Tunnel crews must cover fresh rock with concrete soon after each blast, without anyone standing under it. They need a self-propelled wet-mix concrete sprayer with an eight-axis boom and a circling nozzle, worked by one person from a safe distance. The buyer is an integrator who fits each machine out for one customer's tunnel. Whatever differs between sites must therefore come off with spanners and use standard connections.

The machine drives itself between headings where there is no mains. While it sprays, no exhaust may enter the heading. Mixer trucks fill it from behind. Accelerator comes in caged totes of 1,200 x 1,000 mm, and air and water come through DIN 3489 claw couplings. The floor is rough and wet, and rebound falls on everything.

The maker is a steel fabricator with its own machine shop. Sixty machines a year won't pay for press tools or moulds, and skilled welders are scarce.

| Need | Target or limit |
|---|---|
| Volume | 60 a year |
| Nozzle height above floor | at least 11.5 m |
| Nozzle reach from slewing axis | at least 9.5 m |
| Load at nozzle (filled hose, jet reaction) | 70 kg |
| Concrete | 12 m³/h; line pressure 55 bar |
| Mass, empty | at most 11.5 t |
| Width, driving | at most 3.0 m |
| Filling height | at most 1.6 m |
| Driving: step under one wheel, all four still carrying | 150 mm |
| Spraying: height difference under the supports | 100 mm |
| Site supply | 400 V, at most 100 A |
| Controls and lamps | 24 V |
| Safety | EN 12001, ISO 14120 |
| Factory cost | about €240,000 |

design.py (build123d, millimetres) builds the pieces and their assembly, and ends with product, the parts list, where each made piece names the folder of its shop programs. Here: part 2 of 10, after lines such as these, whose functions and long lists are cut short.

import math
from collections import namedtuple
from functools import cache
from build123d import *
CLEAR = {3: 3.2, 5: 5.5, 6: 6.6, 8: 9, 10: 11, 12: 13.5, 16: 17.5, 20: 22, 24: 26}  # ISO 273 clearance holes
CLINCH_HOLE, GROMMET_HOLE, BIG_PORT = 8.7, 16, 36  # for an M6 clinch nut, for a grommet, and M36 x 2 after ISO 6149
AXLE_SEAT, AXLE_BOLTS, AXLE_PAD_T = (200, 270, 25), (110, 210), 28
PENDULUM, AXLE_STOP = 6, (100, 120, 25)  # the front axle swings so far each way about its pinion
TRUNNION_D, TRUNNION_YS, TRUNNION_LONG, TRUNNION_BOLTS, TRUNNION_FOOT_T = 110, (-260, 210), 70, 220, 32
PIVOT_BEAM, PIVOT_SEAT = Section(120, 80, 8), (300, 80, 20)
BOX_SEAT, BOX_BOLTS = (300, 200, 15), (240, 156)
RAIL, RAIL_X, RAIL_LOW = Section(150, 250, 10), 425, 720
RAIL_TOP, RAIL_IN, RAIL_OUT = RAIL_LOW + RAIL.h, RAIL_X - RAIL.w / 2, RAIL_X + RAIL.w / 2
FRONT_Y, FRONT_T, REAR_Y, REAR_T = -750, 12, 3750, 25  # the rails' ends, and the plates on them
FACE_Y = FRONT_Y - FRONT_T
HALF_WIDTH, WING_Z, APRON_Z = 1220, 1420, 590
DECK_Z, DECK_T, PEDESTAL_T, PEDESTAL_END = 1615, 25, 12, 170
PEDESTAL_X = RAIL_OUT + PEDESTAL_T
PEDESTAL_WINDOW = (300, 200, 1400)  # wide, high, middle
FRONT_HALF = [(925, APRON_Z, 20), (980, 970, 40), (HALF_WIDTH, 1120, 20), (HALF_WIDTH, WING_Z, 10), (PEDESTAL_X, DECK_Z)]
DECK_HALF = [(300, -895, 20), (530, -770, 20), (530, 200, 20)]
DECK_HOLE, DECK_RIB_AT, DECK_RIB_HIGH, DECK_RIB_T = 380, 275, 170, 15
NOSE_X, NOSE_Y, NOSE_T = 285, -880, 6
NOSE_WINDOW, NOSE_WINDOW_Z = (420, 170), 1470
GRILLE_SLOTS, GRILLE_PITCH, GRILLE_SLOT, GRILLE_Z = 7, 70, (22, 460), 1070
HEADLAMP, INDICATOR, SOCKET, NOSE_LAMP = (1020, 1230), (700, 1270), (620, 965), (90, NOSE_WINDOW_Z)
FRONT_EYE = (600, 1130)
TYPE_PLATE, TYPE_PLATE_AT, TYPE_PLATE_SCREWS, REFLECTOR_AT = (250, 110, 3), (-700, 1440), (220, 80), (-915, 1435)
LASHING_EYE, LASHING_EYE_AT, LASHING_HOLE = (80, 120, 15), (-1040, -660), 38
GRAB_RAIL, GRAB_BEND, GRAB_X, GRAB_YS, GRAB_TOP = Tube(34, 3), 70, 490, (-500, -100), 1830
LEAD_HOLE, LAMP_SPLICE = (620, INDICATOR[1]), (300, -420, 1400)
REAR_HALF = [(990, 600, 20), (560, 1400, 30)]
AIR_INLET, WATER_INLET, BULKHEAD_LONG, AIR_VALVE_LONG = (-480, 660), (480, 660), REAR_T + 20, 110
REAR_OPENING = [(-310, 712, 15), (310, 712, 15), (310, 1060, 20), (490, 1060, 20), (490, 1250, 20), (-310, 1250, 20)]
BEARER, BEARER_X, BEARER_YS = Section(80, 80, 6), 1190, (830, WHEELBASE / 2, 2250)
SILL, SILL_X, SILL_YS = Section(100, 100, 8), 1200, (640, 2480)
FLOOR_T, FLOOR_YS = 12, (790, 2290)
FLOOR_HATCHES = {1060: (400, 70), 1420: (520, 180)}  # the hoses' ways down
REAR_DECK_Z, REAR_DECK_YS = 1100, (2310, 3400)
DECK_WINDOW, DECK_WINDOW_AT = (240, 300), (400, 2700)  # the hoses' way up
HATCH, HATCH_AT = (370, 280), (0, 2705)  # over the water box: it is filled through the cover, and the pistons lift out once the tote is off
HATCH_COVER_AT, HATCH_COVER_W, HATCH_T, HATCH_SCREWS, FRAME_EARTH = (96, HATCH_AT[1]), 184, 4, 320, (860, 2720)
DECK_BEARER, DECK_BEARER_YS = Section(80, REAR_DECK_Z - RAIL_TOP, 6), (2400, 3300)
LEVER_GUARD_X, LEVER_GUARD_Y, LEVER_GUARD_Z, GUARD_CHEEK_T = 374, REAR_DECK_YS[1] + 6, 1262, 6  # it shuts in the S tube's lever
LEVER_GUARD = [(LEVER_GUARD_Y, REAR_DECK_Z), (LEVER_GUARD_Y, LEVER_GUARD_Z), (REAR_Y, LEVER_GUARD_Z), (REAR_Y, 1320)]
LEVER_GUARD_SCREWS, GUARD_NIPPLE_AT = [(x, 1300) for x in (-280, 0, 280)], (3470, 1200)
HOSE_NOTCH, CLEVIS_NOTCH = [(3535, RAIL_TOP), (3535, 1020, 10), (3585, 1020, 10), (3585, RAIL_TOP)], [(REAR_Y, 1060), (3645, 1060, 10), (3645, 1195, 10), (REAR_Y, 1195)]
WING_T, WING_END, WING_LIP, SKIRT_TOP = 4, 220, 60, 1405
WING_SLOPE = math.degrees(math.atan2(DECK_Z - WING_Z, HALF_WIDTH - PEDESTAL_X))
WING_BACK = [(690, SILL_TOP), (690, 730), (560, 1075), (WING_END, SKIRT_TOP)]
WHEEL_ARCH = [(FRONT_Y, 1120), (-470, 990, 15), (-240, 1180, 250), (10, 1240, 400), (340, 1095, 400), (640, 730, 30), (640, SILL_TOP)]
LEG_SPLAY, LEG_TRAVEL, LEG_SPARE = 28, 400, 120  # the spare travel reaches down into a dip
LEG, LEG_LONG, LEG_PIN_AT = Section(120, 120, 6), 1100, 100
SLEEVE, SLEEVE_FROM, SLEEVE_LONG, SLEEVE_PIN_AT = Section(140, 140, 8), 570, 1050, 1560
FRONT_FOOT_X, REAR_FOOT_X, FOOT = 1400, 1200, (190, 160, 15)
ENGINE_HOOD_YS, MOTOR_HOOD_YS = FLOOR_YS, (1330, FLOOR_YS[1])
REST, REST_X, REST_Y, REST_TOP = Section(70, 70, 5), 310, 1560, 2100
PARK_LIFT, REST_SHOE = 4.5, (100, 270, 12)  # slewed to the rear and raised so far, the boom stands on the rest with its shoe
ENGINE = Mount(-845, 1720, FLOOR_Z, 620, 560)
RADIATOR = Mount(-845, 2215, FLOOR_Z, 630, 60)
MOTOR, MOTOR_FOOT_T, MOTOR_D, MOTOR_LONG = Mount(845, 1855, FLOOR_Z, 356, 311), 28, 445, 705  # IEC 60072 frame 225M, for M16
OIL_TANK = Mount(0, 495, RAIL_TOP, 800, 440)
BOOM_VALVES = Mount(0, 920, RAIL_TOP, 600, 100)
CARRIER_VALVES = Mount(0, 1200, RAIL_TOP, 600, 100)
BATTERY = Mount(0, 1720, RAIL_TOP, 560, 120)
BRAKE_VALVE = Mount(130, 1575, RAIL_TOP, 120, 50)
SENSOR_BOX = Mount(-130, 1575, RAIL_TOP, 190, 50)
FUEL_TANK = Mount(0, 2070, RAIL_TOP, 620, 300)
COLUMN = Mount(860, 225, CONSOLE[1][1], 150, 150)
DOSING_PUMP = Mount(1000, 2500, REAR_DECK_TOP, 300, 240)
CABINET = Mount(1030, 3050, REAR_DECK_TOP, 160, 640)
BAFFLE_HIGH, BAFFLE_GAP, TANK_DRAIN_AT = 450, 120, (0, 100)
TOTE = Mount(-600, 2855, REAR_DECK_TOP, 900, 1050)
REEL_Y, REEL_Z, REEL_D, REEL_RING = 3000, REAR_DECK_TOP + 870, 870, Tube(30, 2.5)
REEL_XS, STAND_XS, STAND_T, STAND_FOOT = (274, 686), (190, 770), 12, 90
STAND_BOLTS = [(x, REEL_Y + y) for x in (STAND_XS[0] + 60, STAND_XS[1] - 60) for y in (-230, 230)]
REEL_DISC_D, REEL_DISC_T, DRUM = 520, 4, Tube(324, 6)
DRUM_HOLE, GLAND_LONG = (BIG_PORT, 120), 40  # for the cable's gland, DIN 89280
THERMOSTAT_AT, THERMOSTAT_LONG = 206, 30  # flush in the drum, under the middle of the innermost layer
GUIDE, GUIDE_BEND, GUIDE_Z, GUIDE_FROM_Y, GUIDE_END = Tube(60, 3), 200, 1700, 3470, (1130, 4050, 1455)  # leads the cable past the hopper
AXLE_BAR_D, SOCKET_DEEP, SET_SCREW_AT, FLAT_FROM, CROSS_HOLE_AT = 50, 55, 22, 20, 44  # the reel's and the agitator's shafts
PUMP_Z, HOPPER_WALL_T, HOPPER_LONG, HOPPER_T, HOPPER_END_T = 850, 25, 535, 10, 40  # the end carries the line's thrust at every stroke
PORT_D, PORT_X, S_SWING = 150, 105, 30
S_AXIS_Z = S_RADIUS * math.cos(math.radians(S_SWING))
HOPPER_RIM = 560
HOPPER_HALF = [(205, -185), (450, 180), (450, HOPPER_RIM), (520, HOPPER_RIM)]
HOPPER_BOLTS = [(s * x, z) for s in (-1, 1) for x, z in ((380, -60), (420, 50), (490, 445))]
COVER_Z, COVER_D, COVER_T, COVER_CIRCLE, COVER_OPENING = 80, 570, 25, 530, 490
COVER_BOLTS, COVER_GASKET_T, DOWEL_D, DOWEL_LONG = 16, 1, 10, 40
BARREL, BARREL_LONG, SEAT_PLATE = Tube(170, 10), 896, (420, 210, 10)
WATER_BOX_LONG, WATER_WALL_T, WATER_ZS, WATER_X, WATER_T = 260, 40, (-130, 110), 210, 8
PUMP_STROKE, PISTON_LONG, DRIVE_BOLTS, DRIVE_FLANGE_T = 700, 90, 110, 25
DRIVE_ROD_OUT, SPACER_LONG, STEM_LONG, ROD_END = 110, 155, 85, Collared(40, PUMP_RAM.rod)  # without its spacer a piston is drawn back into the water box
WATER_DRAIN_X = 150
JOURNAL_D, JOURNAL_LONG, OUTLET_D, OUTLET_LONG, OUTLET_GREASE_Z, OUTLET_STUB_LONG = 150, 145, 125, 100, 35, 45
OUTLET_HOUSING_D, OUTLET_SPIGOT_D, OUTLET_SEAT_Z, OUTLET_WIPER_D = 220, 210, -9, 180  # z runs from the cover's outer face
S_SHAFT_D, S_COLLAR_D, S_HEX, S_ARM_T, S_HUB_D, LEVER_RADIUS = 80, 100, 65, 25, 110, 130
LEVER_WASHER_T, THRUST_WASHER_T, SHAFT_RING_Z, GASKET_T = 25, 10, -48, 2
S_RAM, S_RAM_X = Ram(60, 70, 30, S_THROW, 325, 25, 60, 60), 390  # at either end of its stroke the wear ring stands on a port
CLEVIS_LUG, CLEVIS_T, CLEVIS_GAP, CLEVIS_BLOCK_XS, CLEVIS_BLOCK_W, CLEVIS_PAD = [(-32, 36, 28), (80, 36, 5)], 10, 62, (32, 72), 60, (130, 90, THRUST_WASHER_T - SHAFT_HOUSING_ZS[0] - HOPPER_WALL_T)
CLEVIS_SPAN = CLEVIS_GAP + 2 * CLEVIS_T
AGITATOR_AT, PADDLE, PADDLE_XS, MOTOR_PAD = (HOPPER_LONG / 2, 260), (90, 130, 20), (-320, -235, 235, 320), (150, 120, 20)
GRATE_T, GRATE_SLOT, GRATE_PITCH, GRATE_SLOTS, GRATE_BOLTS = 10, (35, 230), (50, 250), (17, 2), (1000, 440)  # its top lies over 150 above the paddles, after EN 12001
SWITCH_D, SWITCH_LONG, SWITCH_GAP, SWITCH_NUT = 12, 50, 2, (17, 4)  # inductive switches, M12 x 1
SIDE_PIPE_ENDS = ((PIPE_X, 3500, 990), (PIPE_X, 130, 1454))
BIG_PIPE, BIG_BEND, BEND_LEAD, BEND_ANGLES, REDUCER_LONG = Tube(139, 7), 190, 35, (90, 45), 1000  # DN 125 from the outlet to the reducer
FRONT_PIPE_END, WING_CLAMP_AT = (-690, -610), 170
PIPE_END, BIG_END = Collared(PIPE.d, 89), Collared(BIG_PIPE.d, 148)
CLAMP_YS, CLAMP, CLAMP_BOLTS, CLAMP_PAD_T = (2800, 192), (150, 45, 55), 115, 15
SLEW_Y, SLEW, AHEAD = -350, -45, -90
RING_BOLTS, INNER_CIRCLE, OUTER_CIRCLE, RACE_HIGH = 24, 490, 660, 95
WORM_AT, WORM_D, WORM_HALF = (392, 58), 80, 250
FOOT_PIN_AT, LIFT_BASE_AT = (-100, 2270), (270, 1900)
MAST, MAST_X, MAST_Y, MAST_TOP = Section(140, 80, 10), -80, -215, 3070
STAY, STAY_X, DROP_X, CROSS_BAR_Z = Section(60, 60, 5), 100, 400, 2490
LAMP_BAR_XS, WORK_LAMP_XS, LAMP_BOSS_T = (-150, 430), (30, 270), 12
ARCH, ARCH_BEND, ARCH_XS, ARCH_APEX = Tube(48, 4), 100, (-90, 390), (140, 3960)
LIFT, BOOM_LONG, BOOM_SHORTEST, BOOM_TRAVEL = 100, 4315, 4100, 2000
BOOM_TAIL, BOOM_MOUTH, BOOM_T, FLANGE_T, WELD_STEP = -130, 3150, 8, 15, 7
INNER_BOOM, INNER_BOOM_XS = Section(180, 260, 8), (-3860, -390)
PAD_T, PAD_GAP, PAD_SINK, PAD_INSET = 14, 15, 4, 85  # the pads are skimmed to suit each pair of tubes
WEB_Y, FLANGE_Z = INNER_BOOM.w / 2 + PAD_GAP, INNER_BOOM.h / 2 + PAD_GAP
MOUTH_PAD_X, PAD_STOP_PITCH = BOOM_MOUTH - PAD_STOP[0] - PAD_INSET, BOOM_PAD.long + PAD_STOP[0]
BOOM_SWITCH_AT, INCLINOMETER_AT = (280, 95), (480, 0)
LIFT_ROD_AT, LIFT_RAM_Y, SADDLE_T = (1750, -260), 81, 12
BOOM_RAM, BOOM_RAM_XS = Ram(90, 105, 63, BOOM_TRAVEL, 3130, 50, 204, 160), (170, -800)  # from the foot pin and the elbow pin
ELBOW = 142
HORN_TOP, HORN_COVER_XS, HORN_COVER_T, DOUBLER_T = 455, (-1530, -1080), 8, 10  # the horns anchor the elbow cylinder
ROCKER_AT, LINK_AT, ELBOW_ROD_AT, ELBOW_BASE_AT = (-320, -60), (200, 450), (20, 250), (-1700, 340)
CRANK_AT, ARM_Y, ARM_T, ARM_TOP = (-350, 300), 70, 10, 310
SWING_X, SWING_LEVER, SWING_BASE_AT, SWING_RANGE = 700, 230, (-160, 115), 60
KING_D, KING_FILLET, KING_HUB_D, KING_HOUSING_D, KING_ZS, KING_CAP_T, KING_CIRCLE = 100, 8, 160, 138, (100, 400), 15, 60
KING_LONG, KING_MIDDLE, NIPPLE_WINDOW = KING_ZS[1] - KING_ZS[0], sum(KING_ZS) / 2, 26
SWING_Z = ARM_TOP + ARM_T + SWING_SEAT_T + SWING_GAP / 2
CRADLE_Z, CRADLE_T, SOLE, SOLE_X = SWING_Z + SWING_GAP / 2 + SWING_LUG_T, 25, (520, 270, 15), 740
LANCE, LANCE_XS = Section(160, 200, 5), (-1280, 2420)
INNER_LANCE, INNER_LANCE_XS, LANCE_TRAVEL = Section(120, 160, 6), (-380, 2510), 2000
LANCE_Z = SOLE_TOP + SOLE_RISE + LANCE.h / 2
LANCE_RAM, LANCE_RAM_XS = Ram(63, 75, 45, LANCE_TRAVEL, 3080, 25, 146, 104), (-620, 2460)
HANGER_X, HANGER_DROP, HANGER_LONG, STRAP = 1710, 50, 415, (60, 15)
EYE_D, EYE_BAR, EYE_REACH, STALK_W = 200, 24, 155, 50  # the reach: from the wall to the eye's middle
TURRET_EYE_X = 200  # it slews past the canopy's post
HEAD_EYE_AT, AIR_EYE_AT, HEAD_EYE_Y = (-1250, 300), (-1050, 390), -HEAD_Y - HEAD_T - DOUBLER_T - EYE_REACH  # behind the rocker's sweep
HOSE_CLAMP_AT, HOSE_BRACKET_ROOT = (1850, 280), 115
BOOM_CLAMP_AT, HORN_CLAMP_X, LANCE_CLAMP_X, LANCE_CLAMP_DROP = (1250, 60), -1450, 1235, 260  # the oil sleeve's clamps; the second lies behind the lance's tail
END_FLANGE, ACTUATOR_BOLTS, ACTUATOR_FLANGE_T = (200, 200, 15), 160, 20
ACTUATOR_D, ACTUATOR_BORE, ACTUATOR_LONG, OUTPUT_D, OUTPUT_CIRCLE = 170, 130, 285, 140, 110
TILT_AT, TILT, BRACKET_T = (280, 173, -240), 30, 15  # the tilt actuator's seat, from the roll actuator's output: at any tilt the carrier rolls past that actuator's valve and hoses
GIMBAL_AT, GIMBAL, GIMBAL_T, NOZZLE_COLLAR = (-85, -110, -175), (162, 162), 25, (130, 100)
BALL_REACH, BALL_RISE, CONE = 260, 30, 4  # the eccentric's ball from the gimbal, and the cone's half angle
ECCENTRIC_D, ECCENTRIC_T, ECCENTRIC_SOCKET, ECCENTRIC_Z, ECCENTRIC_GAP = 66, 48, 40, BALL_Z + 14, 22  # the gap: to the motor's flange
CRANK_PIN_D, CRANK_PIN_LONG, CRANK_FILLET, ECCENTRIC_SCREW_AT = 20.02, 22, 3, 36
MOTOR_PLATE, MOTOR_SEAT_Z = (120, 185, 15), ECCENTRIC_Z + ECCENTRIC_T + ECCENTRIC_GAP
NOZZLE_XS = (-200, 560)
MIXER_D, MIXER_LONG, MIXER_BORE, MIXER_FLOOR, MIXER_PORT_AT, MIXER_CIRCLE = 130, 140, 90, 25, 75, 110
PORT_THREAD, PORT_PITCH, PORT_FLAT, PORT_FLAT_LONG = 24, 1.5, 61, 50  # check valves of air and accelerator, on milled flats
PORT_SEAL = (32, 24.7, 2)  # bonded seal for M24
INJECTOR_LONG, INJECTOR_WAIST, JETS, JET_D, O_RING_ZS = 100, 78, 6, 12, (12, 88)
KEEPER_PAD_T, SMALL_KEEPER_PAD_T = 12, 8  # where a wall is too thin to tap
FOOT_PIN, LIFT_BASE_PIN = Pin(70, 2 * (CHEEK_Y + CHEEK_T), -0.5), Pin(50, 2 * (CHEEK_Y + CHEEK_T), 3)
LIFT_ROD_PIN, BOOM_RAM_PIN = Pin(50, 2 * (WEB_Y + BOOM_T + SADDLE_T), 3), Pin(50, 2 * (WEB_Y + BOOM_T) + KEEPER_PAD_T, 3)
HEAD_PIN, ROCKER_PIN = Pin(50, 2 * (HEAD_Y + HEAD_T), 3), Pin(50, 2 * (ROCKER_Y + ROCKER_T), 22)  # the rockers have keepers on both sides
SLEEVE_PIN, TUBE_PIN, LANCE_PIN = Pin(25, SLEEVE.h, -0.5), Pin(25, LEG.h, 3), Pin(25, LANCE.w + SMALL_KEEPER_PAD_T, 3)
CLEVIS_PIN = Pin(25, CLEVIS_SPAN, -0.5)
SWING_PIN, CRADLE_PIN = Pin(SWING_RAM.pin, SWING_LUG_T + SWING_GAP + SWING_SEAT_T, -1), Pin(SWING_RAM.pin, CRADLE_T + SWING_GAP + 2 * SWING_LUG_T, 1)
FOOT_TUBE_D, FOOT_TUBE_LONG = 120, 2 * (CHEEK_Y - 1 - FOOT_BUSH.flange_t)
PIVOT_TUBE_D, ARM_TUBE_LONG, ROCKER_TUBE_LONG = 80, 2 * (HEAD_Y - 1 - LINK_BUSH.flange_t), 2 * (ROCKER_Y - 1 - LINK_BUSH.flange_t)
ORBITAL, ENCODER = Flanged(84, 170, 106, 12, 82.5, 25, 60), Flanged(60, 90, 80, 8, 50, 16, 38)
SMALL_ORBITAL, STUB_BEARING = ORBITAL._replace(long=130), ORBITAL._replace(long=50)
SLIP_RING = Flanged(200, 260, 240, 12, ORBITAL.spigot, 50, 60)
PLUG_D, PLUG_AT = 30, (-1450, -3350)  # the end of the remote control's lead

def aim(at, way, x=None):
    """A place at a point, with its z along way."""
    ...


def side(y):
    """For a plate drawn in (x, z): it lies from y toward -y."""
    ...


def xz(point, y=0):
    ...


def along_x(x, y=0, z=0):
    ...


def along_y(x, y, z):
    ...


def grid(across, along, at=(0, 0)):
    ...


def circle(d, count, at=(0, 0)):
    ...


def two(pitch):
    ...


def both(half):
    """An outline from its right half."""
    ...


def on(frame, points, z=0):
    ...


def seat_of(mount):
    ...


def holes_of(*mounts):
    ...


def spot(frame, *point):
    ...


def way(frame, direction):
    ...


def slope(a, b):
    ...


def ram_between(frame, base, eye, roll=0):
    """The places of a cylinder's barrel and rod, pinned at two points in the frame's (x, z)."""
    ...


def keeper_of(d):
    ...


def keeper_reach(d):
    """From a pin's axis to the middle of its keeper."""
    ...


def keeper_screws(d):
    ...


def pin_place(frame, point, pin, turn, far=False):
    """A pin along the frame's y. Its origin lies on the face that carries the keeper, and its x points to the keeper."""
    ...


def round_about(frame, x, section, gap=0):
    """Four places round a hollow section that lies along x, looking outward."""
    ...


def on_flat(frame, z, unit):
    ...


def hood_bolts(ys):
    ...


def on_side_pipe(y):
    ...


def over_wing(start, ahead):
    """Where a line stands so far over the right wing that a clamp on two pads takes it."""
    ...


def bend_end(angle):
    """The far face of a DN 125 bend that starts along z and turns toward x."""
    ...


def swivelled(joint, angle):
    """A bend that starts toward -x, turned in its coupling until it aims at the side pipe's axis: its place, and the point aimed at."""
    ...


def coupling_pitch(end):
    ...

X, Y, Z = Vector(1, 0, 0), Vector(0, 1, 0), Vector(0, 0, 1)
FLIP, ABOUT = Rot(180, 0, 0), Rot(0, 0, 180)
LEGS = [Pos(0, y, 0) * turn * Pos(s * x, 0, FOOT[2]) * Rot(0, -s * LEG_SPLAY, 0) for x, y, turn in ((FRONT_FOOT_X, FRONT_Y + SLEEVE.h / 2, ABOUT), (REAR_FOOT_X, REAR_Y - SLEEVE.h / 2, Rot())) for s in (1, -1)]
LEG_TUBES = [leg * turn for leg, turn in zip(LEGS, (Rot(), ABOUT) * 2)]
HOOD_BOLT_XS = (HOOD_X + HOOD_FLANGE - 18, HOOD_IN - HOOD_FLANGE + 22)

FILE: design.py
REEL = along_x(0, REEL_Y, REEL_Z)
REEL_DRIVE, REEL_COLLECTOR = REEL * Pos(0, 0, STAND_XS[0]) * Rot(0, 180, 0), REEL * Pos(0, 0, STAND_XS[1]) * ABOUT
REEL_DRUM = REEL * Pos(0, 0, REEL_XS[1]) * FLIP
REEL_SHAFT_XS = (STAND_XS[0] + STAND_T + 1, STAND_XS[1] - STAND_T - 1)
REEL_GLAND = REEL_DRUM * aim((-DRUM.d / 2, 0, DRUM_HOLE[1]), -X, Y)
THERMOSTAT = REEL_DRUM * aim((0.2 - DRUM.d / 2, 0, THERMOSTAT_AT), -X, Y)
GUIDE_Y = REAR_Y + REAR_T + STAY.h / 2
CABLE_GUIDE = [Vector(sum(REEL_XS) / 2, GUIDE_FROM_Y, GUIDE_Z), Vector(sum(REEL_XS) / 2, GUIDE_Y, GUIDE_Z), Vector(GUIDE_END[0], GUIDE_Y, GUIDE_Z), Vector(GUIDE_END)]
GUIDE_MOUTHS = [aim(CABLE_GUIDE[0], -Y, X), aim(CABLE_GUIDE[3], CABLE_GUIDE[3] - CABLE_GUIDE[2], X)]
GRAB_PATH = [Vector(GRAB_X, GRAB_YS[k // 2], z) for k, z in enumerate((DECK_Z + DECK_T, GRAB_TOP, GRAB_TOP, DECK_Z + DECK_T))]
LEAD_PLUG = aim((*PLUG_AT, PLUG_D / 2), -X - Y)
AIR_VALVE = side(REAR_Y) * Pos(*AIR_INLET)
STOP_BUTTONS = [Pos(1005, COLUMN.y, COLUMN.z) * Rot(0, 0, 90), along_y(-620, REAR_Y + REAR_T, 760)]

PUMP = Pos(0, REAR_Y + REAR_T + HOPPER_WALL_T, PUMP_Z)
S_VALVE = PUMP * Pos(0, 0, S_AXIS_Z) * Rot(0, S_SWING, 0)
S_RAM_Y = -HOPPER_WALL_T - CLEVIS_PAD[2] - CLEVIS_SPAN / 2
S_EYE = (LEVER_RADIUS * math.sin(math.radians(S_SWING)), S_AXIS_Z + LEVER_RADIUS * math.cos(math.radians(S_SWING)))
S_RAMS = ram_between(PUMP * Pos(0, S_RAM_Y, 0), (S_RAM_X, S_EYE[1]), S_EYE)
WATER_YS = [-HOPPER_WALL_T - BARREL_LONG - 2 * GASKET_T - y for y in (0, WATER_WALL_T + WATER_BOX_LONG)]
PUMP_RAMS = on(PUMP * side(WATER_YS[1] - WATER_WALL_T), two(2 * PORT_X))
PUMP_RODS = [PUMP_RAMS[0], PUMP_RAMS[1] * Pos(0, 0, -PUMP_STROKE)]
ROD_COUPLINGS = [rod * aim((0, 0, -DRIVE_ROD_OUT - z), -Z, -X) for rod in PUMP_RODS for z in (0, SPACER_LONG)]
PISTONS = [at * Pos(0, 0, STEM_LONG) for at in ROD_COUPLINGS[1::2]]
S_BEARING = PUMP * along_y(0, 0, S_AXIS_Z) * ABOUT
KEEL = PUMP * Pos(0, HOPPER_LONG / 2, HOPPER_HALF[0][1]) * FLIP
DRAINS = [seat_of(OIL_TANK) * Pos(*TANK_DRAIN_AT) * FLIP, PUMP * Pos(WATER_DRAIN_X, WATER_YS[1] + WATER_BOX_LONG / 2, WATER_ZS[0] + 12) * FLIP]
COVER_Y = HOPPER_LONG + HOPPER_END_T + COVER_GASKET_T + COVER_T
COVER = PUMP * along_y(0, COVER_Y, COVER_Z)
OUTLET = PUMP * along_y(0, COVER_Y, S_AXIS_Z)
OUTLET_SEAT = OUTLET * Pos(0, 0, OUTLET_SEAT_Z) * FLIP
AGITATOR = PUMP * along_x(0, *AGITATOR_AT)
AGITATOR_HALF = HOPPER_HALF[1][0] - HOPPER_T - 1
AGITATOR_ENDS = [AGITATOR * turn * Pos(0, 0, HOPPER_HALF[1][0] + MOTOR_PAD[2]) for turn in (Rot(0, 180, 0), Rot())]
PIPE_WAY = (Vector(SIDE_PIPE_ENDS[1]) - Vector(SIDE_PIPE_ENDS[0])).normalized()
PIPE_START = Vector(spot(OUTLET, 0, 0, OUTLET_LONG + OUTLET_STUB_LONG))
OUTLET_BEND = aim(PIPE_START, Y, -X)
REDUCER_BEND, REAR_CORNER = swivelled(OUTLET_BEND * bend_end(BEND_ANGLES[0]), BEND_ANGLES[1])
REDUCER = REDUCER_BEND * bend_end(BEND_ANGLES[1])
BIG_COUPLINGS = [at * Rot(0, 0, 90) for at in (OUTLET_BEND, REDUCER_BEND, REDUCER)]
REAR_PIPE = [Vector(spot(REDUCER, 0, 0, REDUCER_LONG)), REAR_CORNER, Vector(SIDE_PIPE_ENDS[0])]
REAR_CLAMP = on_side_pipe(REAR_Y - SLEEVE.h / 2)
PIPE_STAY_X = (REAR_CLAMP.Z - FOOT[2]) * math.tan(math.radians(LEG_SPLAY)) - SLEEVE.w / 2 / math.cos(math.radians(LEG_SPLAY)) - REAR_FOOT_X  # on the leg's sleeve
WING_UP = Vector(way(Rot(0, -WING_SLOPE, 0), Z))
FRONT_PIPE = [Vector(SIDE_PIPE_ENDS[1]), over_wing(SIDE_PIPE_ENDS[1], PIPE_WAY), over_wing(FRONT_PIPE_END, Z)]
FRONT_WAY = (FRONT_PIPE[2] - FRONT_PIPE[1]).normalized()
HOSE_ARCH = [Vector(ARCH_XS[0], 0, MAST_TOP + STAY.h), Vector(ARCH_XS[0], 0, MAST_TOP + 250), Vector(xz(ARCH_APEX)), Vector(ARCH_XS[1], 0, MAST_TOP + 250), Vector(ARCH_XS[1], 0, MAST_TOP + STAY.h)]
CLAMPS = [*[aim(on_side_pipe(y), -X, PIPE_WAY.cross(X)) for y in CLAMP_YS], aim(FRONT_PIPE[2] - FRONT_WAY * WING_CLAMP_AT, WING_UP, FRONT_WAY.cross(WING_UP)), aim(REAR_CLAMP, -X, PIPE_WAY.cross(X))]

SLEW_DRIVE = Pos(0, SLEW_Y, DECK_Z + DECK_T)
SLEW_MOTOR = SLEW_DRIVE * aim((-WORM_HALF, *WORM_AT), -X, -Y)
SLEW_ENCODER = SLEW_DRIVE * along_x(WORM_HALF, *WORM_AT)
TURRET = Pos(0, SLEW_Y, 0) * Rot(0, 0, SLEW)
BOOM = TURRET * Pos(xz(FOOT_PIN_AT)) * Rot(0, -LIFT, 0)
BOOM_HEAD = BOOM * Pos(BOOM_LONG, 0, 0)
SHOE = Rot(0, PARK_LIFT, 0) * Pos(REST_Y - SLEW_Y - FOOT_PIN_AT[0], 0, REST_TOP - FOOT_PIN_AT[1])  # in the boom's frame
INCLINOMETER = BOOM * along_y(*xz(INCLINOMETER_AT, WEB_Y + BOOM_T)) * Rot(0, 0, 90)
SWITCHES = [*[PUMP * Pos(x, HOPPER_LONG / 2, HOPPER_RIM + HOPPER_T - SWITCH_GAP) * FLIP for x, _ in two(GRATE_BOLTS[0])], BOOM * along_y(*xz(BOOM_SWITCH_AT, INNER_BOOM.w / 2 + 2 * SWITCH_GAP))]
SWITCH_NUTS = [at * Pos(0, 0, z) for at, z in zip(SWITCHES, [HOPPER_T - SWITCH_GAP] * 2 + [PAD_GAP + BOOM_T - 2 * SWITCH_GAP])]
ARM = BOOM_HEAD * Rot(0, ELBOW, 0)
LANCE_AXIS = ARM * Pos(0, 0, LANCE_Z)
ROLL = LANCE_AXIS * along_x(INNER_LANCE_XS[1] + END_FLANGE[2])
WRIST = LANCE_AXIS * Pos(INNER_LANCE_XS[1] + END_FLANGE[2] + ACTUATOR_LONG, 0, 0)
TILT_SEAT = WRIST * Pos(TILT_AT) * side(0)
SPRAY_HEAD = WRIST * Pos(TILT_AT) * Pos(0, -ACTUATOR_LONG - BRACKET_T, 0) * Rot(0, -TILT, 0)
NOZZLE = SPRAY_HEAD * Pos(GIMBAL_AT)
BALL_LINE = NOZZLE * Rot(0, -BALL_RISE, 0)
NUTATOR = NOZZLE * Rot(0, 90 - BALL_RISE - CONE, 0)  # its axis runs through the gimbal's centre
NUTATION_MOTOR = NUTATOR * Pos(0, 0, MOTOR_SEAT_Z) * Rot(0, 0, 90)
COUPLINGS = [REDUCER * Pos(0, 0, REDUCER_LONG), *[aim(p, PIPE_WAY, X) * Rot(0, 0, 90) for p in SIDE_PIPE_ENDS]]
HOSE_COUPLINGS = [aim(FRONT_PIPE[2], FRONT_WAY, Z.cross(FRONT_WAY)), NOZZLE * aim(X * NOZZLE_XS[0], -X, -Z)]
COUPLING_EARS = [at * Pos(x, 0, 0) for places, end in ((COUPLINGS + HOSE_COUPLINGS, PIPE_END), (BIG_COUPLINGS, BIG_END), (ROD_COUPLINGS, ROD_END)) for at in places for x, _ in two(coupling_pitch(end))]
MIXER = NOZZLE * along_x(NOZZLE_XS[1])
MIXER_PORTS = [MIXER * aim((0, s * (PORT_FLAT + PORT_SEAL[2]), MIXER_PORT_AT), Y * s, X) for s in (1, -1)]
GIMBAL_SCREWS = [NOZZLE * aim(Y * s * NOZZLE_COLLAR[0] / 2, Y * s) for s in (-1, 1)] + [NOZZLE * aim(Z * s * GIMBAL[1] / 2, Z * s) for s in (-1, 1)]
LIFT_EYE = spot(TURRET.inverse() * BOOM, *xz(LIFT_ROD_AT))[::2]
CRANK_EYE = spot(Rot(0, ELBOW, 0), *xz(CRANK_AT))[::2]
LINK, LINK_LONG = BOOM_HEAD * Pos(xz(LINK_AT)) * Rot(0, -slope(LINK_AT, CRANK_EYE), 0), math.dist(LINK_AT, CRANK_EYE)
LIFT_RAMS = [ram_between(TURRET * Pos(0, s * LIFT_RAM_Y, 0), LIFT_BASE_AT, LIFT_EYE, 180) for s in (-1, 1)]
BOOM_RAMS = (BOOM * Pos(BOOM_RAM_XS[0], 0, 0), BOOM_HEAD * Pos(BOOM_RAM_XS[1], 0, 0))
ELBOW_RAMS = ram_between(BOOM_HEAD, ELBOW_BASE_AT, ELBOW_ROD_AT)
SWING_PLANE = ARM * Pos(0, 0, SWING_Z) * Rot(-90, 0, 0)
SWING_RAMS = ram_between(SWING_PLANE, SWING_BASE_AT, (SWING_X, SWING_LEVER))
SWING_EYES = [ARM * Pos(*SWING_BASE_AT, CRADLE_Z) * ABOUT, ARM * Pos(SWING_X, SWING_LEVER, CRADLE_Z)]
LANCE_RAMS = [LANCE_AXIS * Pos(x, 0, 0) for x in LANCE_RAM_XS]
HANGER = LANCE_AXIS * Pos(HANGER_X, 0, -LANCE.h / 2 - HANGER_DROP) * Rot(0, LIFT - ELBOW, 0)  # welded plumb
EYES = [  # the hoses run along z, and y points to what carries the eye
    aim(xz(FRONT_EYE, FACE_Y - EYE_REACH), X, -Z),
    TURRET * Pos(TURRET_EYE_X, MAST_Y - STAY.h / 2 - EYE_REACH, CROSS_BAR_Z),
    BOOM_HEAD * aim(xz(HEAD_EYE_AT, HEAD_EYE_Y), X, -Z),
    BOOM_HEAD * Pos(xz(AIR_EYE_AT, HEAD_EYE_Y)),
    HANGER * along_x(0, -STRAP[1] / 2, -HANGER_LONG - EYE_D / 2),
]
CLAMP_HIGH = CLAMP_PAD_T + CLAMP[2]
HOSE_CLAMP = BOOM * aim(xz(HOSE_CLAMP_AT, -WEB_Y - BOOM_T - CLAMP_HIGH), -Y, Z)
SLEEVE_CLAMPS = [
    BOOM * aim(xz(BOOM_CLAMP_AT, WEB_Y + BOOM_T + CLAMP_HIGH), Y, -Z),
    BOOM_HEAD * Pos(HORN_CLAMP_X, 0, HORN_TOP + HORN_COVER_T + CLAMP_HIGH),
    LANCE_AXIS * Pos(LANCE_CLAMP_X, 0, -LANCE.h / 2) * Rot(0, LIFT - ELBOW, 0) * aim((0, -LANCE.w / 2 - CLAMP_HIGH, -LANCE_CLAMP_DROP), -Y, -X),
]
TIP = MIXER * Pos(0, 0, MIXER_FLOOR + INJECTOR_LONG)
WORK_LAMPS = [TURRET * Pos(x, MAST_Y, MAST_TOP + STAY.h + LAMP_BOSS_T) for x in WORK_LAMP_XS]
LAMP_BAR_END = TURRET * along_x(LAMP_BAR_XS[1], MAST_Y, MAST_TOP + STAY.h / 2)
ROCKER_TUBES = [BOOM_HEAD * side(0) * Pos(*ROCKER_AT) * Rot(0, 0, 90), LINK * side(0)]
ARM_TUBES = [ARM * side(0) * Pos(*p) * ABOUT for p in ((0, 0), CRANK_AT)]
KING_HOUSING = ARM * Pos(SWING_X, 0, KING_MIDDLE) * Rot(0, 0, 90)
GREASED = [(BOOM * side(0) * ABOUT, FOOT_TUBE_D), *[(tube, PIVOT_TUBE_D) for tube in ROCKER_TUBES + ARM_TUBES], (KING_HOUSING, KING_HOUSING_D), (OUTLET * Pos(0, 0, OUTLET_GREASE_Z), OUTLET_HOUSING_D)]
GREASED += [(Pos(0, *GUARD_NIPPLE_AT) * ABOUT, 2 * LEVER_GUARD_X), *[(at * Pos(0, 0, -MOTOR_PAD[2] / 2) * Rot(0, 0, 90), MOTOR_PAD[1]) for at in AGITATOR_ENDS]]
TAIL_PADS = [*round_about(BOOM_HEAD, INNER_BOOM_XS[0] + PAD_INSET, INNER_BOOM), *round_about(LANCE_AXIS, INNER_LANCE_XS[0] + PAD_INSET, INNER_LANCE)]
MOUTH_PADS = [*round_about(BOOM, MOUTH_PAD_X, INNER_BOOM, PAD_GAP), *round_about(LANCE_AXIS, LANCE_XS[1] - PAD_INSET, INNER_LANCE, PAD_GAP)]
PAD_STOPS = [pad * Pos(x, 0, 0) for x, _ in two(PAD_STOP_PITCH) for pad in MOUTH_PADS[0:4:2]]
SET_SCREWS = [
    on_flat(REEL * ABOUT, REEL_SHAFT_XS[1] - SET_SCREW_AT, SLIP_RING),
    on_flat(AGITATOR, SET_SCREW_AT - AGITATOR_HALF, ORBITAL),
    on_flat(NUTATOR * Rot(0, 0, 90), ECCENTRIC_Z + ECCENTRIC_SCREW_AT, SMALL_ORBITAL),
]
PINS = {
    SLEEVE_PIN: [pin_place(leg, (0, SLEEVE_PIN_AT), SLEEVE_PIN, -90) for leg in LEGS],
    TUBE_PIN: [*[pin_place(leg, (0, LEG_PIN_AT), TUBE_PIN, 90) for leg in LEG_TUBES], pin_place(LANCE_AXIS, (LANCE_RAM_XS[1], 0), TUBE_PIN, 90)],
    CLEVIS_PIN: [pin_place(S_RAMS[0], (0, 0), CLEVIS_PIN, 180), pin_place(S_VALVE * Pos(0, S_RAM_Y, 0), (0, LEVER_RADIUS), CLEVIS_PIN, -90)],
    LANCE_PIN: [pin_place(LANCE_AXIS * Pos(0, SMALL_KEEPER_PAD_T / 2, 0), (LANCE_RAM_XS[0], 0), LANCE_PIN, 90, far=True)],
    FOOT_PIN: [pin_place(TURRET, FOOT_PIN_AT, FOOT_PIN, -90, far=True)],
    LIFT_BASE_PIN: [pin_place(TURRET, LIFT_BASE_AT, LIFT_BASE_PIN, 180, far=True)],
    LIFT_ROD_PIN: [pin_place(BOOM, LIFT_ROD_AT, LIFT_ROD_PIN, 0)],
    BOOM_RAM_PIN: [pin_place(BOOM * Pos(0, KEEPER_PAD_T / 2, 0), (BOOM_RAM_XS[0], 0), BOOM_RAM_PIN, 0, far=True)],
    HEAD_PIN: [*[pin_place(BOOM_HEAD, p, HEAD_PIN, turn) for p, turn in (((BOOM_RAM_XS[1], 0), 0), (ELBOW_BASE_AT, 0), ((0, 0), 180))], pin_place(LINK, (LINK_LONG, 0), HEAD_PIN, 180)],
    ROCKER_PIN: [pin_place(BOOM_HEAD, p, ROCKER_PIN, turn) for p, turn in ((ROCKER_AT, 45), (ELBOW_ROD_AT, 225), (LINK_AT, 225))],
    SWING_PIN: [SWING_EYES[0]],
    CRADLE_PIN: [SWING_EYES[1] * Pos(0, 0, CRADLE_T)],
}


def kept_ends(pin):
    return [Pos(), Pos(0, 0, -pin.span) * FLIP] if pin.over > keeper_of(pin.d).t else [Pos()]


def keepers(keeper):
    return [at * end * Pos(keeper_reach(pin.d), 0, 0) for pin, places in PINS.items() if keeper_of(pin.d) == keeper for end in kept_ends(pin) for at in places]


def keeper_bolts(keeper):
    return [at * Pos(0, s * keeper.pitch / 2, keeper.t) for at in keepers(keeper) for s in (-1, 1)]


def tube_ends(frame, point, long):
    """The two end faces of a pivot tube along the frame's y, looking outward."""
    return [frame * side(0) * Pos(*point) * turn * Pos(0, 0, long / 2) for turn in (Rot(), FLIP)]


# ---------------------------------------------------------------- features


def rounded_path(points, radii, closed=False):
    """Straights through the points, with an arc at each corner that has a radius."""
    corners = []
    for k, (p, r) in enumerate(zip(points, radii)):
        if not r:
            corners.append((p, None, p))
            continue
        back, ahead = (points[k - 1] - p).normalized(), (points[(k + 1) % len(points)] - p).normalized()
        half = math.radians(back.get_angle(ahead)) / 2
        corners.append((p + back * (r / math.tan(half)), p + (back + ahead).normalized() * (r / math.sin(half) - r), p + ahead * (r / math.tan(half))))
    edges = []
    for k, (start, middle, end) in enumerate(corners):
        if middle is not None:
            edges.append(Edge.make_three_point_arc(start, middle, end))
        if closed or k + 1 < len(corners):
            edges.append(Edge.make_line(end, corners[(k + 1) % len(corners)][0]))
    return Wire(edges)


def bend_radius(t):
    return 1.5 * t if t < 12 else 2 * t


class Outline(BaseSketchObject):
    """A face within corners (x, y) or (x, y, radius)."""

    def __init__(self, corners, mode=Mode.ADD):
        if sum(a[0] * b[1] - a[1] * b[0] for a, b in zip(corners, [*corners[1:], corners[0]])) < 0:
            corners = corners[::-1]
        rim = rounded_path([Vector(*c[:2]) for c in corners], [c[2] if len(c) > 2 else 0 for c in corners], closed=True)
        super().__init__(Face(rim), mode=mode)


class Fold(Outline):
    """The section of a folded sheet: one face runs through the points, and the metal lies t thick to their left."""

    def __init__(self, points, t):
        ways = [(Vector(*b) - Vector(*a)).normalized() for a, b in zip(points, points[1:])]
        near, far = [], []
        for p, before, after in zip(points, [ways[0], *ways], [*ways, ways[-1]]):
            turn, r = before.cross(after).Z, bend_radius(t)
            radii = (0, 0) if before is after else (r + t, r) if turn > 0 else (r, r + t)
            q = Vector(*p) + Z.cross(before + after) * (t / (1 + before.dot(after)))
            near.append((*p, radii[0]))
            far.append((q.X, q.Y, radii[1]))
        super().__init__(near + far[::-1])


class Holes(BaseSketchObject):
    """Round holes of one size."""

    def __init__(self, d, centres=((0, 0),)):
        super().__init__(Compound([Face(Wire.make_circle(d / 2, Plane((*c, 0)))) for c in centres]), mode=Mode.SUBTRACT)

class Window(Outline):
    """An oblong opening with round corners."""

    def __init__(self, size, at=(0, 0), r=10):
        corners = grid(*size, at)
        super().__init__([(*corners[k], r) for k in (0, 2, 3, 1)], mode=Mode.SUBTRACT)


class PinHoles(BaseSketchObject):
    """A pin's bore and the two tapped holes of its keeper, which lies toward turn."""

    def __init__(self, d, at, turn):
        place = Pos(*at) * Rot(0, 0, turn)
        holes = [(d, (0, 0)), *[(keeper_of(d).screw, p) for p in keeper_screws(d)]]
        super().__init__(Compound([Face(Wire.make_circle(size / 2, Plane(spot(place, *p)))) for size, p in holes]), mode=Mode.SUBTRACT)


class Block(BasePartObject):
    """A box between limits in x, y and z; r rounds the edges along one axis."""

    def __init__(self, xs, ys, zs, r=0, axis=Axis.Z, mode=Mode.ADD):
        limits = [sorted(v) if isinstance(v, (tuple, list)) else (-v / 2, v / 2) for v in (xs, ys, zs)]
        box = Solid.make_box(*[b - a for a, b in limits], Plane(tuple(a for a, _ in limits)))
        super().__init__(box.fillet(r, box.edges().filter_by(axis)) if r else box, mode=mode)


class Rod(BasePartObject):
    """A cylinder from a to b; with d2, a cone."""

    def __init__(self, a, b, d, d2=None, mode=Mode.ADD):
        run = Vector(b) - Vector(a)
        plane = Plane(a, z_dir=run)
        super().__init__(Solid.make_cone(d / 2, d2 / 2, run.length, plane) if d2 else Solid.make_cylinder(d / 2, run.length, plane), mode=mode)


class Drill(Rod):
    """A hole from a to b."""

    def __init__(self, a, b, d, d2=None):
        super().__init__(a, b, d, d2, Mode.SUBTRACT)


class Hollow(BasePartObject):
    """A length of rectangular hollow section along z, EN 10219."""

    def __init__(self, section, long, start=0):
        with BuildPart(mode=Mode.PRIVATE) as bar:
            with BuildSketch(Plane.XY.offset(start)):
                RectangleRounded(section.w, section.h, 2 * section.wall)
                RectangleRounded(section.w - 2 * section.wall, section.h - 2 * section.wall, section.wall, mode=Mode.SUBTRACT)
            extrude(amount=long - start)
        super().__init__(bar.part)


def drill_for_pin(d, place, span, wall):
    """Across a hollow section or a clevis: the pin's bore through both walls, the keeper's holes in the near one."""
    with Locations(place):
        Drill((0, 0, 0), (0, 0, -span), d)
        for p in keeper_screws(d):
            Drill((*p, 0), (*p, -wall), keeper_of(d).screw)


def sawn(section, long):
    with BuildPart() as bar:
        Hollow(section, long)
    return bar.part


def sawn_tube(tube, long):
    with BuildPart() as bar:
        with BuildSketch():
            Circle(tube.d / 2)
            Holes(tube.d - 2 * tube.wall)
        extrude(amount=long)
    return bar.part


def plate(corners, t):
    with BuildPart() as cut:
        with BuildSketch():
            Outline(corners)
        extrude(amount=t)
    return cut.part


def strip(xs, ys, t):
    with BuildPart() as cut:
        Block(xs, ys, (0, t))
    return cut.part


def folded(points, t, long):
    with BuildPart() as sheet:
        with BuildSketch():
            Fold(points, t)
        extrude(amount=long)
    return sheet.part


def turned(profile):
    """A solid of revolution about z, from its (radius, z) corners."""
    with BuildPart() as round_part:
        with BuildSketch(Plane.XZ):
            Outline(profile)
        revolve(axis=Axis.Z)
    return round_part.part


def ring_groove(r, bore, cord, z):
    """The corners of a groove that squeezes an O-ring by a fifth against a bore."""
    root, half = bore / 2 - 0.8 * cord, cord / 2 + 0.6
    return [(r, z - half), (root, z - half), (root, z + half), (r, z + half)]


def bent_tube(tube, points, radius):
    path = rounded_path([p - points[0] for p in points], [0, *[radius] * (len(points) - 2), 0])
    with BuildPart() as pipe:
        with BuildSketch(Plane((0, 0, 0), z_dir=points[1] - points[0])):
            Circle(tube.d / 2)
            Holes(tube.d - 2 * tube.wall)
        sweep(path=path)
    return pipe.part


# ---------------------------------------------------------------- frame


def rail(s, hood_ys):
    """Along z from the front end, with its top toward -y."""
    with BuildPart() as bar:
        Hollow(RAIL, REAR_Y - FRONT_Y)
        tapped = [(10, x, y) for x, y in holes_of(OIL_TANK) if x * s > 0] + [(8, s * HOOD_BOLT_XS[1], y) for y in hood_bolts(hood_ys)]
        for d, x, y in tapped:
            with Locations((x - s * RAIL_X, -RAIL.h / 2, y - FRONT_Y)):
                Drill((0, 0, 0), (0, RAIL.wall, 0), d)
    return bar.part


def make_right_rail():
    return rail(-1, ENGINE_HOOD_YS)


def make_left_rail():
    return rail(1, MOTOR_HOOD_YS)


def sill(s, hood_ys):
    with BuildPart() as bar:
        Hollow(SILL, SILL_YS[1] - SILL_YS[0])
        with Locations([(s * (HOOD_BOLT_XS[0] - SILL_X), -SILL.h / 2, y - SILL_YS[0]) for y in hood_bolts(hood_ys)]):
            Drill((0, 0, 0), (0, SILL.wall, 0), 8)
    return bar.part


def make_right_sill():
    return sill(-1, ENGINE_HOOD_YS)


def make_left_sill():
    return sill(1, MOTOR_HOOD_YS)


@cache
def make_sill_cap():
    return plate(both([(SILL.w / 2 - 3, s * (SILL.h / 2 - 3), 13) for s in (-1, 1)]), WING_T)


@cache
def make_bearer():
    return sawn(BEARER, 2 * BEARER_X)


def make_pump_bearer():
    return sawn(BEARER, 2 * RAIL_OUT)


@cache
def make_deck_bearer():
    return sawn(DECK_BEARER, 2 * RAIL_OUT)


def tapped_pad(size, d, holes):
    with BuildPart() as pad:
        with BuildSketch():
            RectangleRounded(*size[:2], 10)
            Holes(d, holes)
        extrude(amount=size[2])
    return pad.part


@cache
def make_axle_seat():
    return tapped_pad(AXLE_SEAT, 20, grid(*AXLE_BOLTS))


@cache
def make_axle_stop():
    return strip(*AXLE_STOP)


@cache
def make_pivot_beam():
    return sawn(PIVOT_BEAM, 2 * RAIL_OUT)


@cache
def make_pivot_seat():
    return tapped_pad(PIVOT_SEAT, 20, two(TRUNNION_BOLTS))


def make_gearbox_seat():
    return tapped_pad(BOX_SEAT, 12, grid(*BOX_BOLTS))


@cache
def make_clamp_pad():
    return tapped_pad((*CLAMP[:2], CLAMP_PAD_T), 10, two(CLAMP_BOLTS))


def make_front_plate():
    with BuildPart() as front:
        with BuildSketch():
            Outline(both(FRONT_HALF))
            Window((400, 400), (0, GRILLE_Z), 40)  # air behind the grille
            Holes(12, [*both([HEADLAMP, INDICATOR]), SOCKET, NOSE_LAMP])
            Holes(GROMMET_HOLE, both([LEAD_HOLE]))
            Holes(6, grid(*TYPE_PLATE_SCREWS, TYPE_PLATE_AT))
        extrude(amount=FRONT_T)
    return front.part


def make_type_plate():
    with BuildPart() as cover:
        with BuildSketch():
            RectangleRounded(*TYPE_PLATE[:2], 10)
            Holes(CLEAR[6], grid(*TYPE_PLATE_SCREWS))
        extrude(amount=TYPE_PLATE[2])
    return cover.part


def make_lashing_eye():
    wide, high, t = LASHING_EYE
    with BuildPart() as lug:
        with BuildSketch():
            Outline(both([(wide / 2 + 5, 0), (wide / 2, high, 35)]))
            Holes(LASHING_HOLE, [(0, high - wide / 2)])
        extrude(amount=t)
    return lug.part


def make_grab_rail():
    return bent_tube(GRAB_RAIL, GRAB_PATH, GRAB_BEND)


def make_nose():
    with BuildPart() as nose:
        with BuildSketch(Plane.XY.offset(APRON_Z)):
            Fold(both([(RAIL_OUT, FACE_Y), (NOSE_X, NOSE_Y + NOSE_T)]), NOSE_T)
        extrude(amount=DECK_Z - APRON_Z)
        with BuildSketch(Plane.XZ.offset(-NOSE_Y)):
            with Locations((0, NOSE_WINDOW_Z)):
                RectangleRounded(*NOSE_WINDOW, 20)
            with Locations((0, GRILLE_Z)), GridLocations(GRILLE_PITCH, 0, GRILLE_SLOTS, 1):
                SlotOverall(GRILLE_SLOT[1], GRILLE_SLOT[0], rotation=90)
        extrude(amount=-NOSE_T, mode=Mode.SUBTRACT)
    return nose.part


@cache
def make_pedestal_side():
    with BuildPart() as wall:
        with BuildSketch():
            Outline([(FRONT_Y, RAIL_LOW + 40), (PEDESTAL_END, RAIL_LOW + 40), (PEDESTAL_END, DECK_Z), (FRONT_Y, DECK_Z)])
            Window(PEDESTAL_WINDOW[:2], (SLEW_Y, PEDESTAL_WINDOW[2]), 60)
        extrude(amount=PEDESTAL_T)
    return wall.part


@cache
def make_deck_rib():
    return strip((FRONT_Y, PEDESTAL_END - 10 - PEDESTAL_T), (DECK_Z - DECK_RIB_HIGH, DECK_Z), DECK_RIB_T)


def make_cross_rib():
    return strip(2 * DECK_RIB_AT, (DECK_Z - DECK_RIB_HIGH, DECK_Z), DECK_RIB_T)


def make_pedestal_back():
    with BuildPart() as wall:
        with BuildSketch():
            Outline(both([(RAIL_OUT, RAIL_TOP), (RAIL_OUT, DECK_Z)]))
            Window(PEDESTAL_WINDOW[:2], (0, PEDESTAL_WINDOW[2]), 60)
        extrude(amount=PEDESTAL_T)
    return wall.part


def make_turret_deck():
    with BuildPart() as deck:
        with BuildSketch():
            Outline(both(DECK_HALF))
            Holes(DECK_HOLE, [(0, SLEW_Y)])
            Holes(16, circle(INNER_CIRCLE, RING_BOLTS, (0, SLEW_Y)))
        extrude(amount=DECK_T)
    return deck.part


def make_rear_plate():
    with BuildPart() as rear:
        with BuildSketch():
            Outline(both(REAR_HALF))
            Outline(REAR_OPENING, mode=Mode.SUBTRACT)
            Holes(16, [(x, z + PUMP_Z) for x, z in HOPPER_BOLTS])
            Holes(BIG_PORT, [AIR_INLET, WATER_INLET])
            Holes(8, LEVER_GUARD_SCREWS)
            Holes(12, [spot(STOP_BUTTONS[1], 0, 0, 0)[::2]])
        extrude(amount=REAR_T)
    return rear.part


def make_engine_floor():
    with BuildPart() as floor:
        with BuildSketch():
            Outline([(-BEARER_X, FLOOR_YS[0]), (-RAIL_OUT, FLOOR_YS[0]), (-RAIL_OUT, FLOOR_YS[1]), (-BEARER_X, FLOOR_YS[1])])
            Window((300, 400), ENGINE[:2], 40)  # under the sump
            Holes(10, holes_of(ENGINE, RADIATOR))
        extrude(amount=FLOOR_T)
    return floor.part


def make_motor_floor():
    with BuildPart() as floor:
        with BuildSketch():
            Outline([(RAIL_OUT, FLOOR_YS[0]), (BEARER_X, FLOOR_YS[0]), (BEARER_X, FLOOR_YS[1]), (RAIL_OUT, FLOOR_YS[1])])
            Holes(CLEAR[16], holes_of(MOTOR))
        extrude(amount=FLOOR_T)
    return floor.part


def make_centre_floor():
    with BuildPart() as floor:
        with BuildSketch():
            Outline(both([(RAIL_IN + 1.65, y) for y in FLOOR_YS]))  # it lies on the rails' round corners
            for y, size in FLOOR_HATCHES.items():
                Window(size, (0, y), 20)
            Holes(10, holes_of(BOOM_VALVES, CARRIER_VALVES, BATTERY, FUEL_TANK, BRAKE_VALVE, SENSOR_BOX))
        extrude(amount=FLOOR_T)
    return floor.part


def make_hatch_cover():
    with BuildPart() as cover:
        with BuildSketch():
            RectangleRounded(HATCH_COVER_W, HATCH_SCREWS + 30, 15)
            Holes(CLEAR[6], grid(0, HATCH_SCREWS)[:2])
        extrude(amount=HATCH_T)
    return cover.part


def make_rear_deck():
    with BuildPart() as deck:
        with BuildSketch():
            Outline(both([(HALF_WIDTH, y, 10) for y in REAR_DECK_YS]))
            Holes(10, [*holes_of(TOTE, DOSING_PUMP, CABINET), *STAND_BOLTS])
            Window(DECK_WINDOW, DECK_WINDOW_AT, 40)
            Window(HATCH, HATCH_AT, 20)
            Holes(6, [FRAME_EARTH, *grid(0, HATCH_SCREWS, HATCH_COVER_AT)[:2]])
        extrude(amount=FLOOR_T)
    return deck.part


def guard_cheek(notch, nipples):
    """It stands on the rail, over the hoses of a rear leg."""
    with BuildPart() as cheek:
        with BuildSketch():
            Outline([(LEVER_GUARD_Y, RAIL_TOP), *HOSE_NOTCH, (REAR_Y, RAIL_TOP), *notch, LEVER_GUARD[2], (*LEVER_GUARD[1], 10)])
            if nipples:
                Holes(6, nipples)
        extrude(amount=GUARD_CHEEK_T)
    return cheek.part


def make_right_guard_cheek():
    return guard_cheek([], [GUARD_NIPPLE_AT])


def make_left_guard_cheek():
    return guard_cheek(CLEVIS_NOTCH, [])


def make_lever_guard():
    """A fixed guard after ISO 14120, from the rear deck to the rear plate."""
    with BuildPart() as guard:
        with BuildSketch(Plane.YZ):
            Fold(LEVER_GUARD, WING_T)
        extrude(amount=LEVER_GUARD_X, both=True)
        with Locations([xz(p, REAR_Y) for p in LEVER_GUARD_SCREWS]):
            Drill((0, 0, 0), (0, -WING_T, 0), CLEAR[8])
    return guard.part


@cache
def make_wing():
    top = (PEDESTAL_X + 1.2, DECK_Z - 0.3)
    return folded([(HALF_WIDTH, WING_Z - WING_LIP), (HALF_WIDTH, WING_Z), top], WING_T, WING_END - FRONT_Y)


@cache
def make_wing_skirt():
    return plate([(FRONT_Y, SKIRT_TOP), *WHEEL_ARCH, *WING_BACK], WING_T)
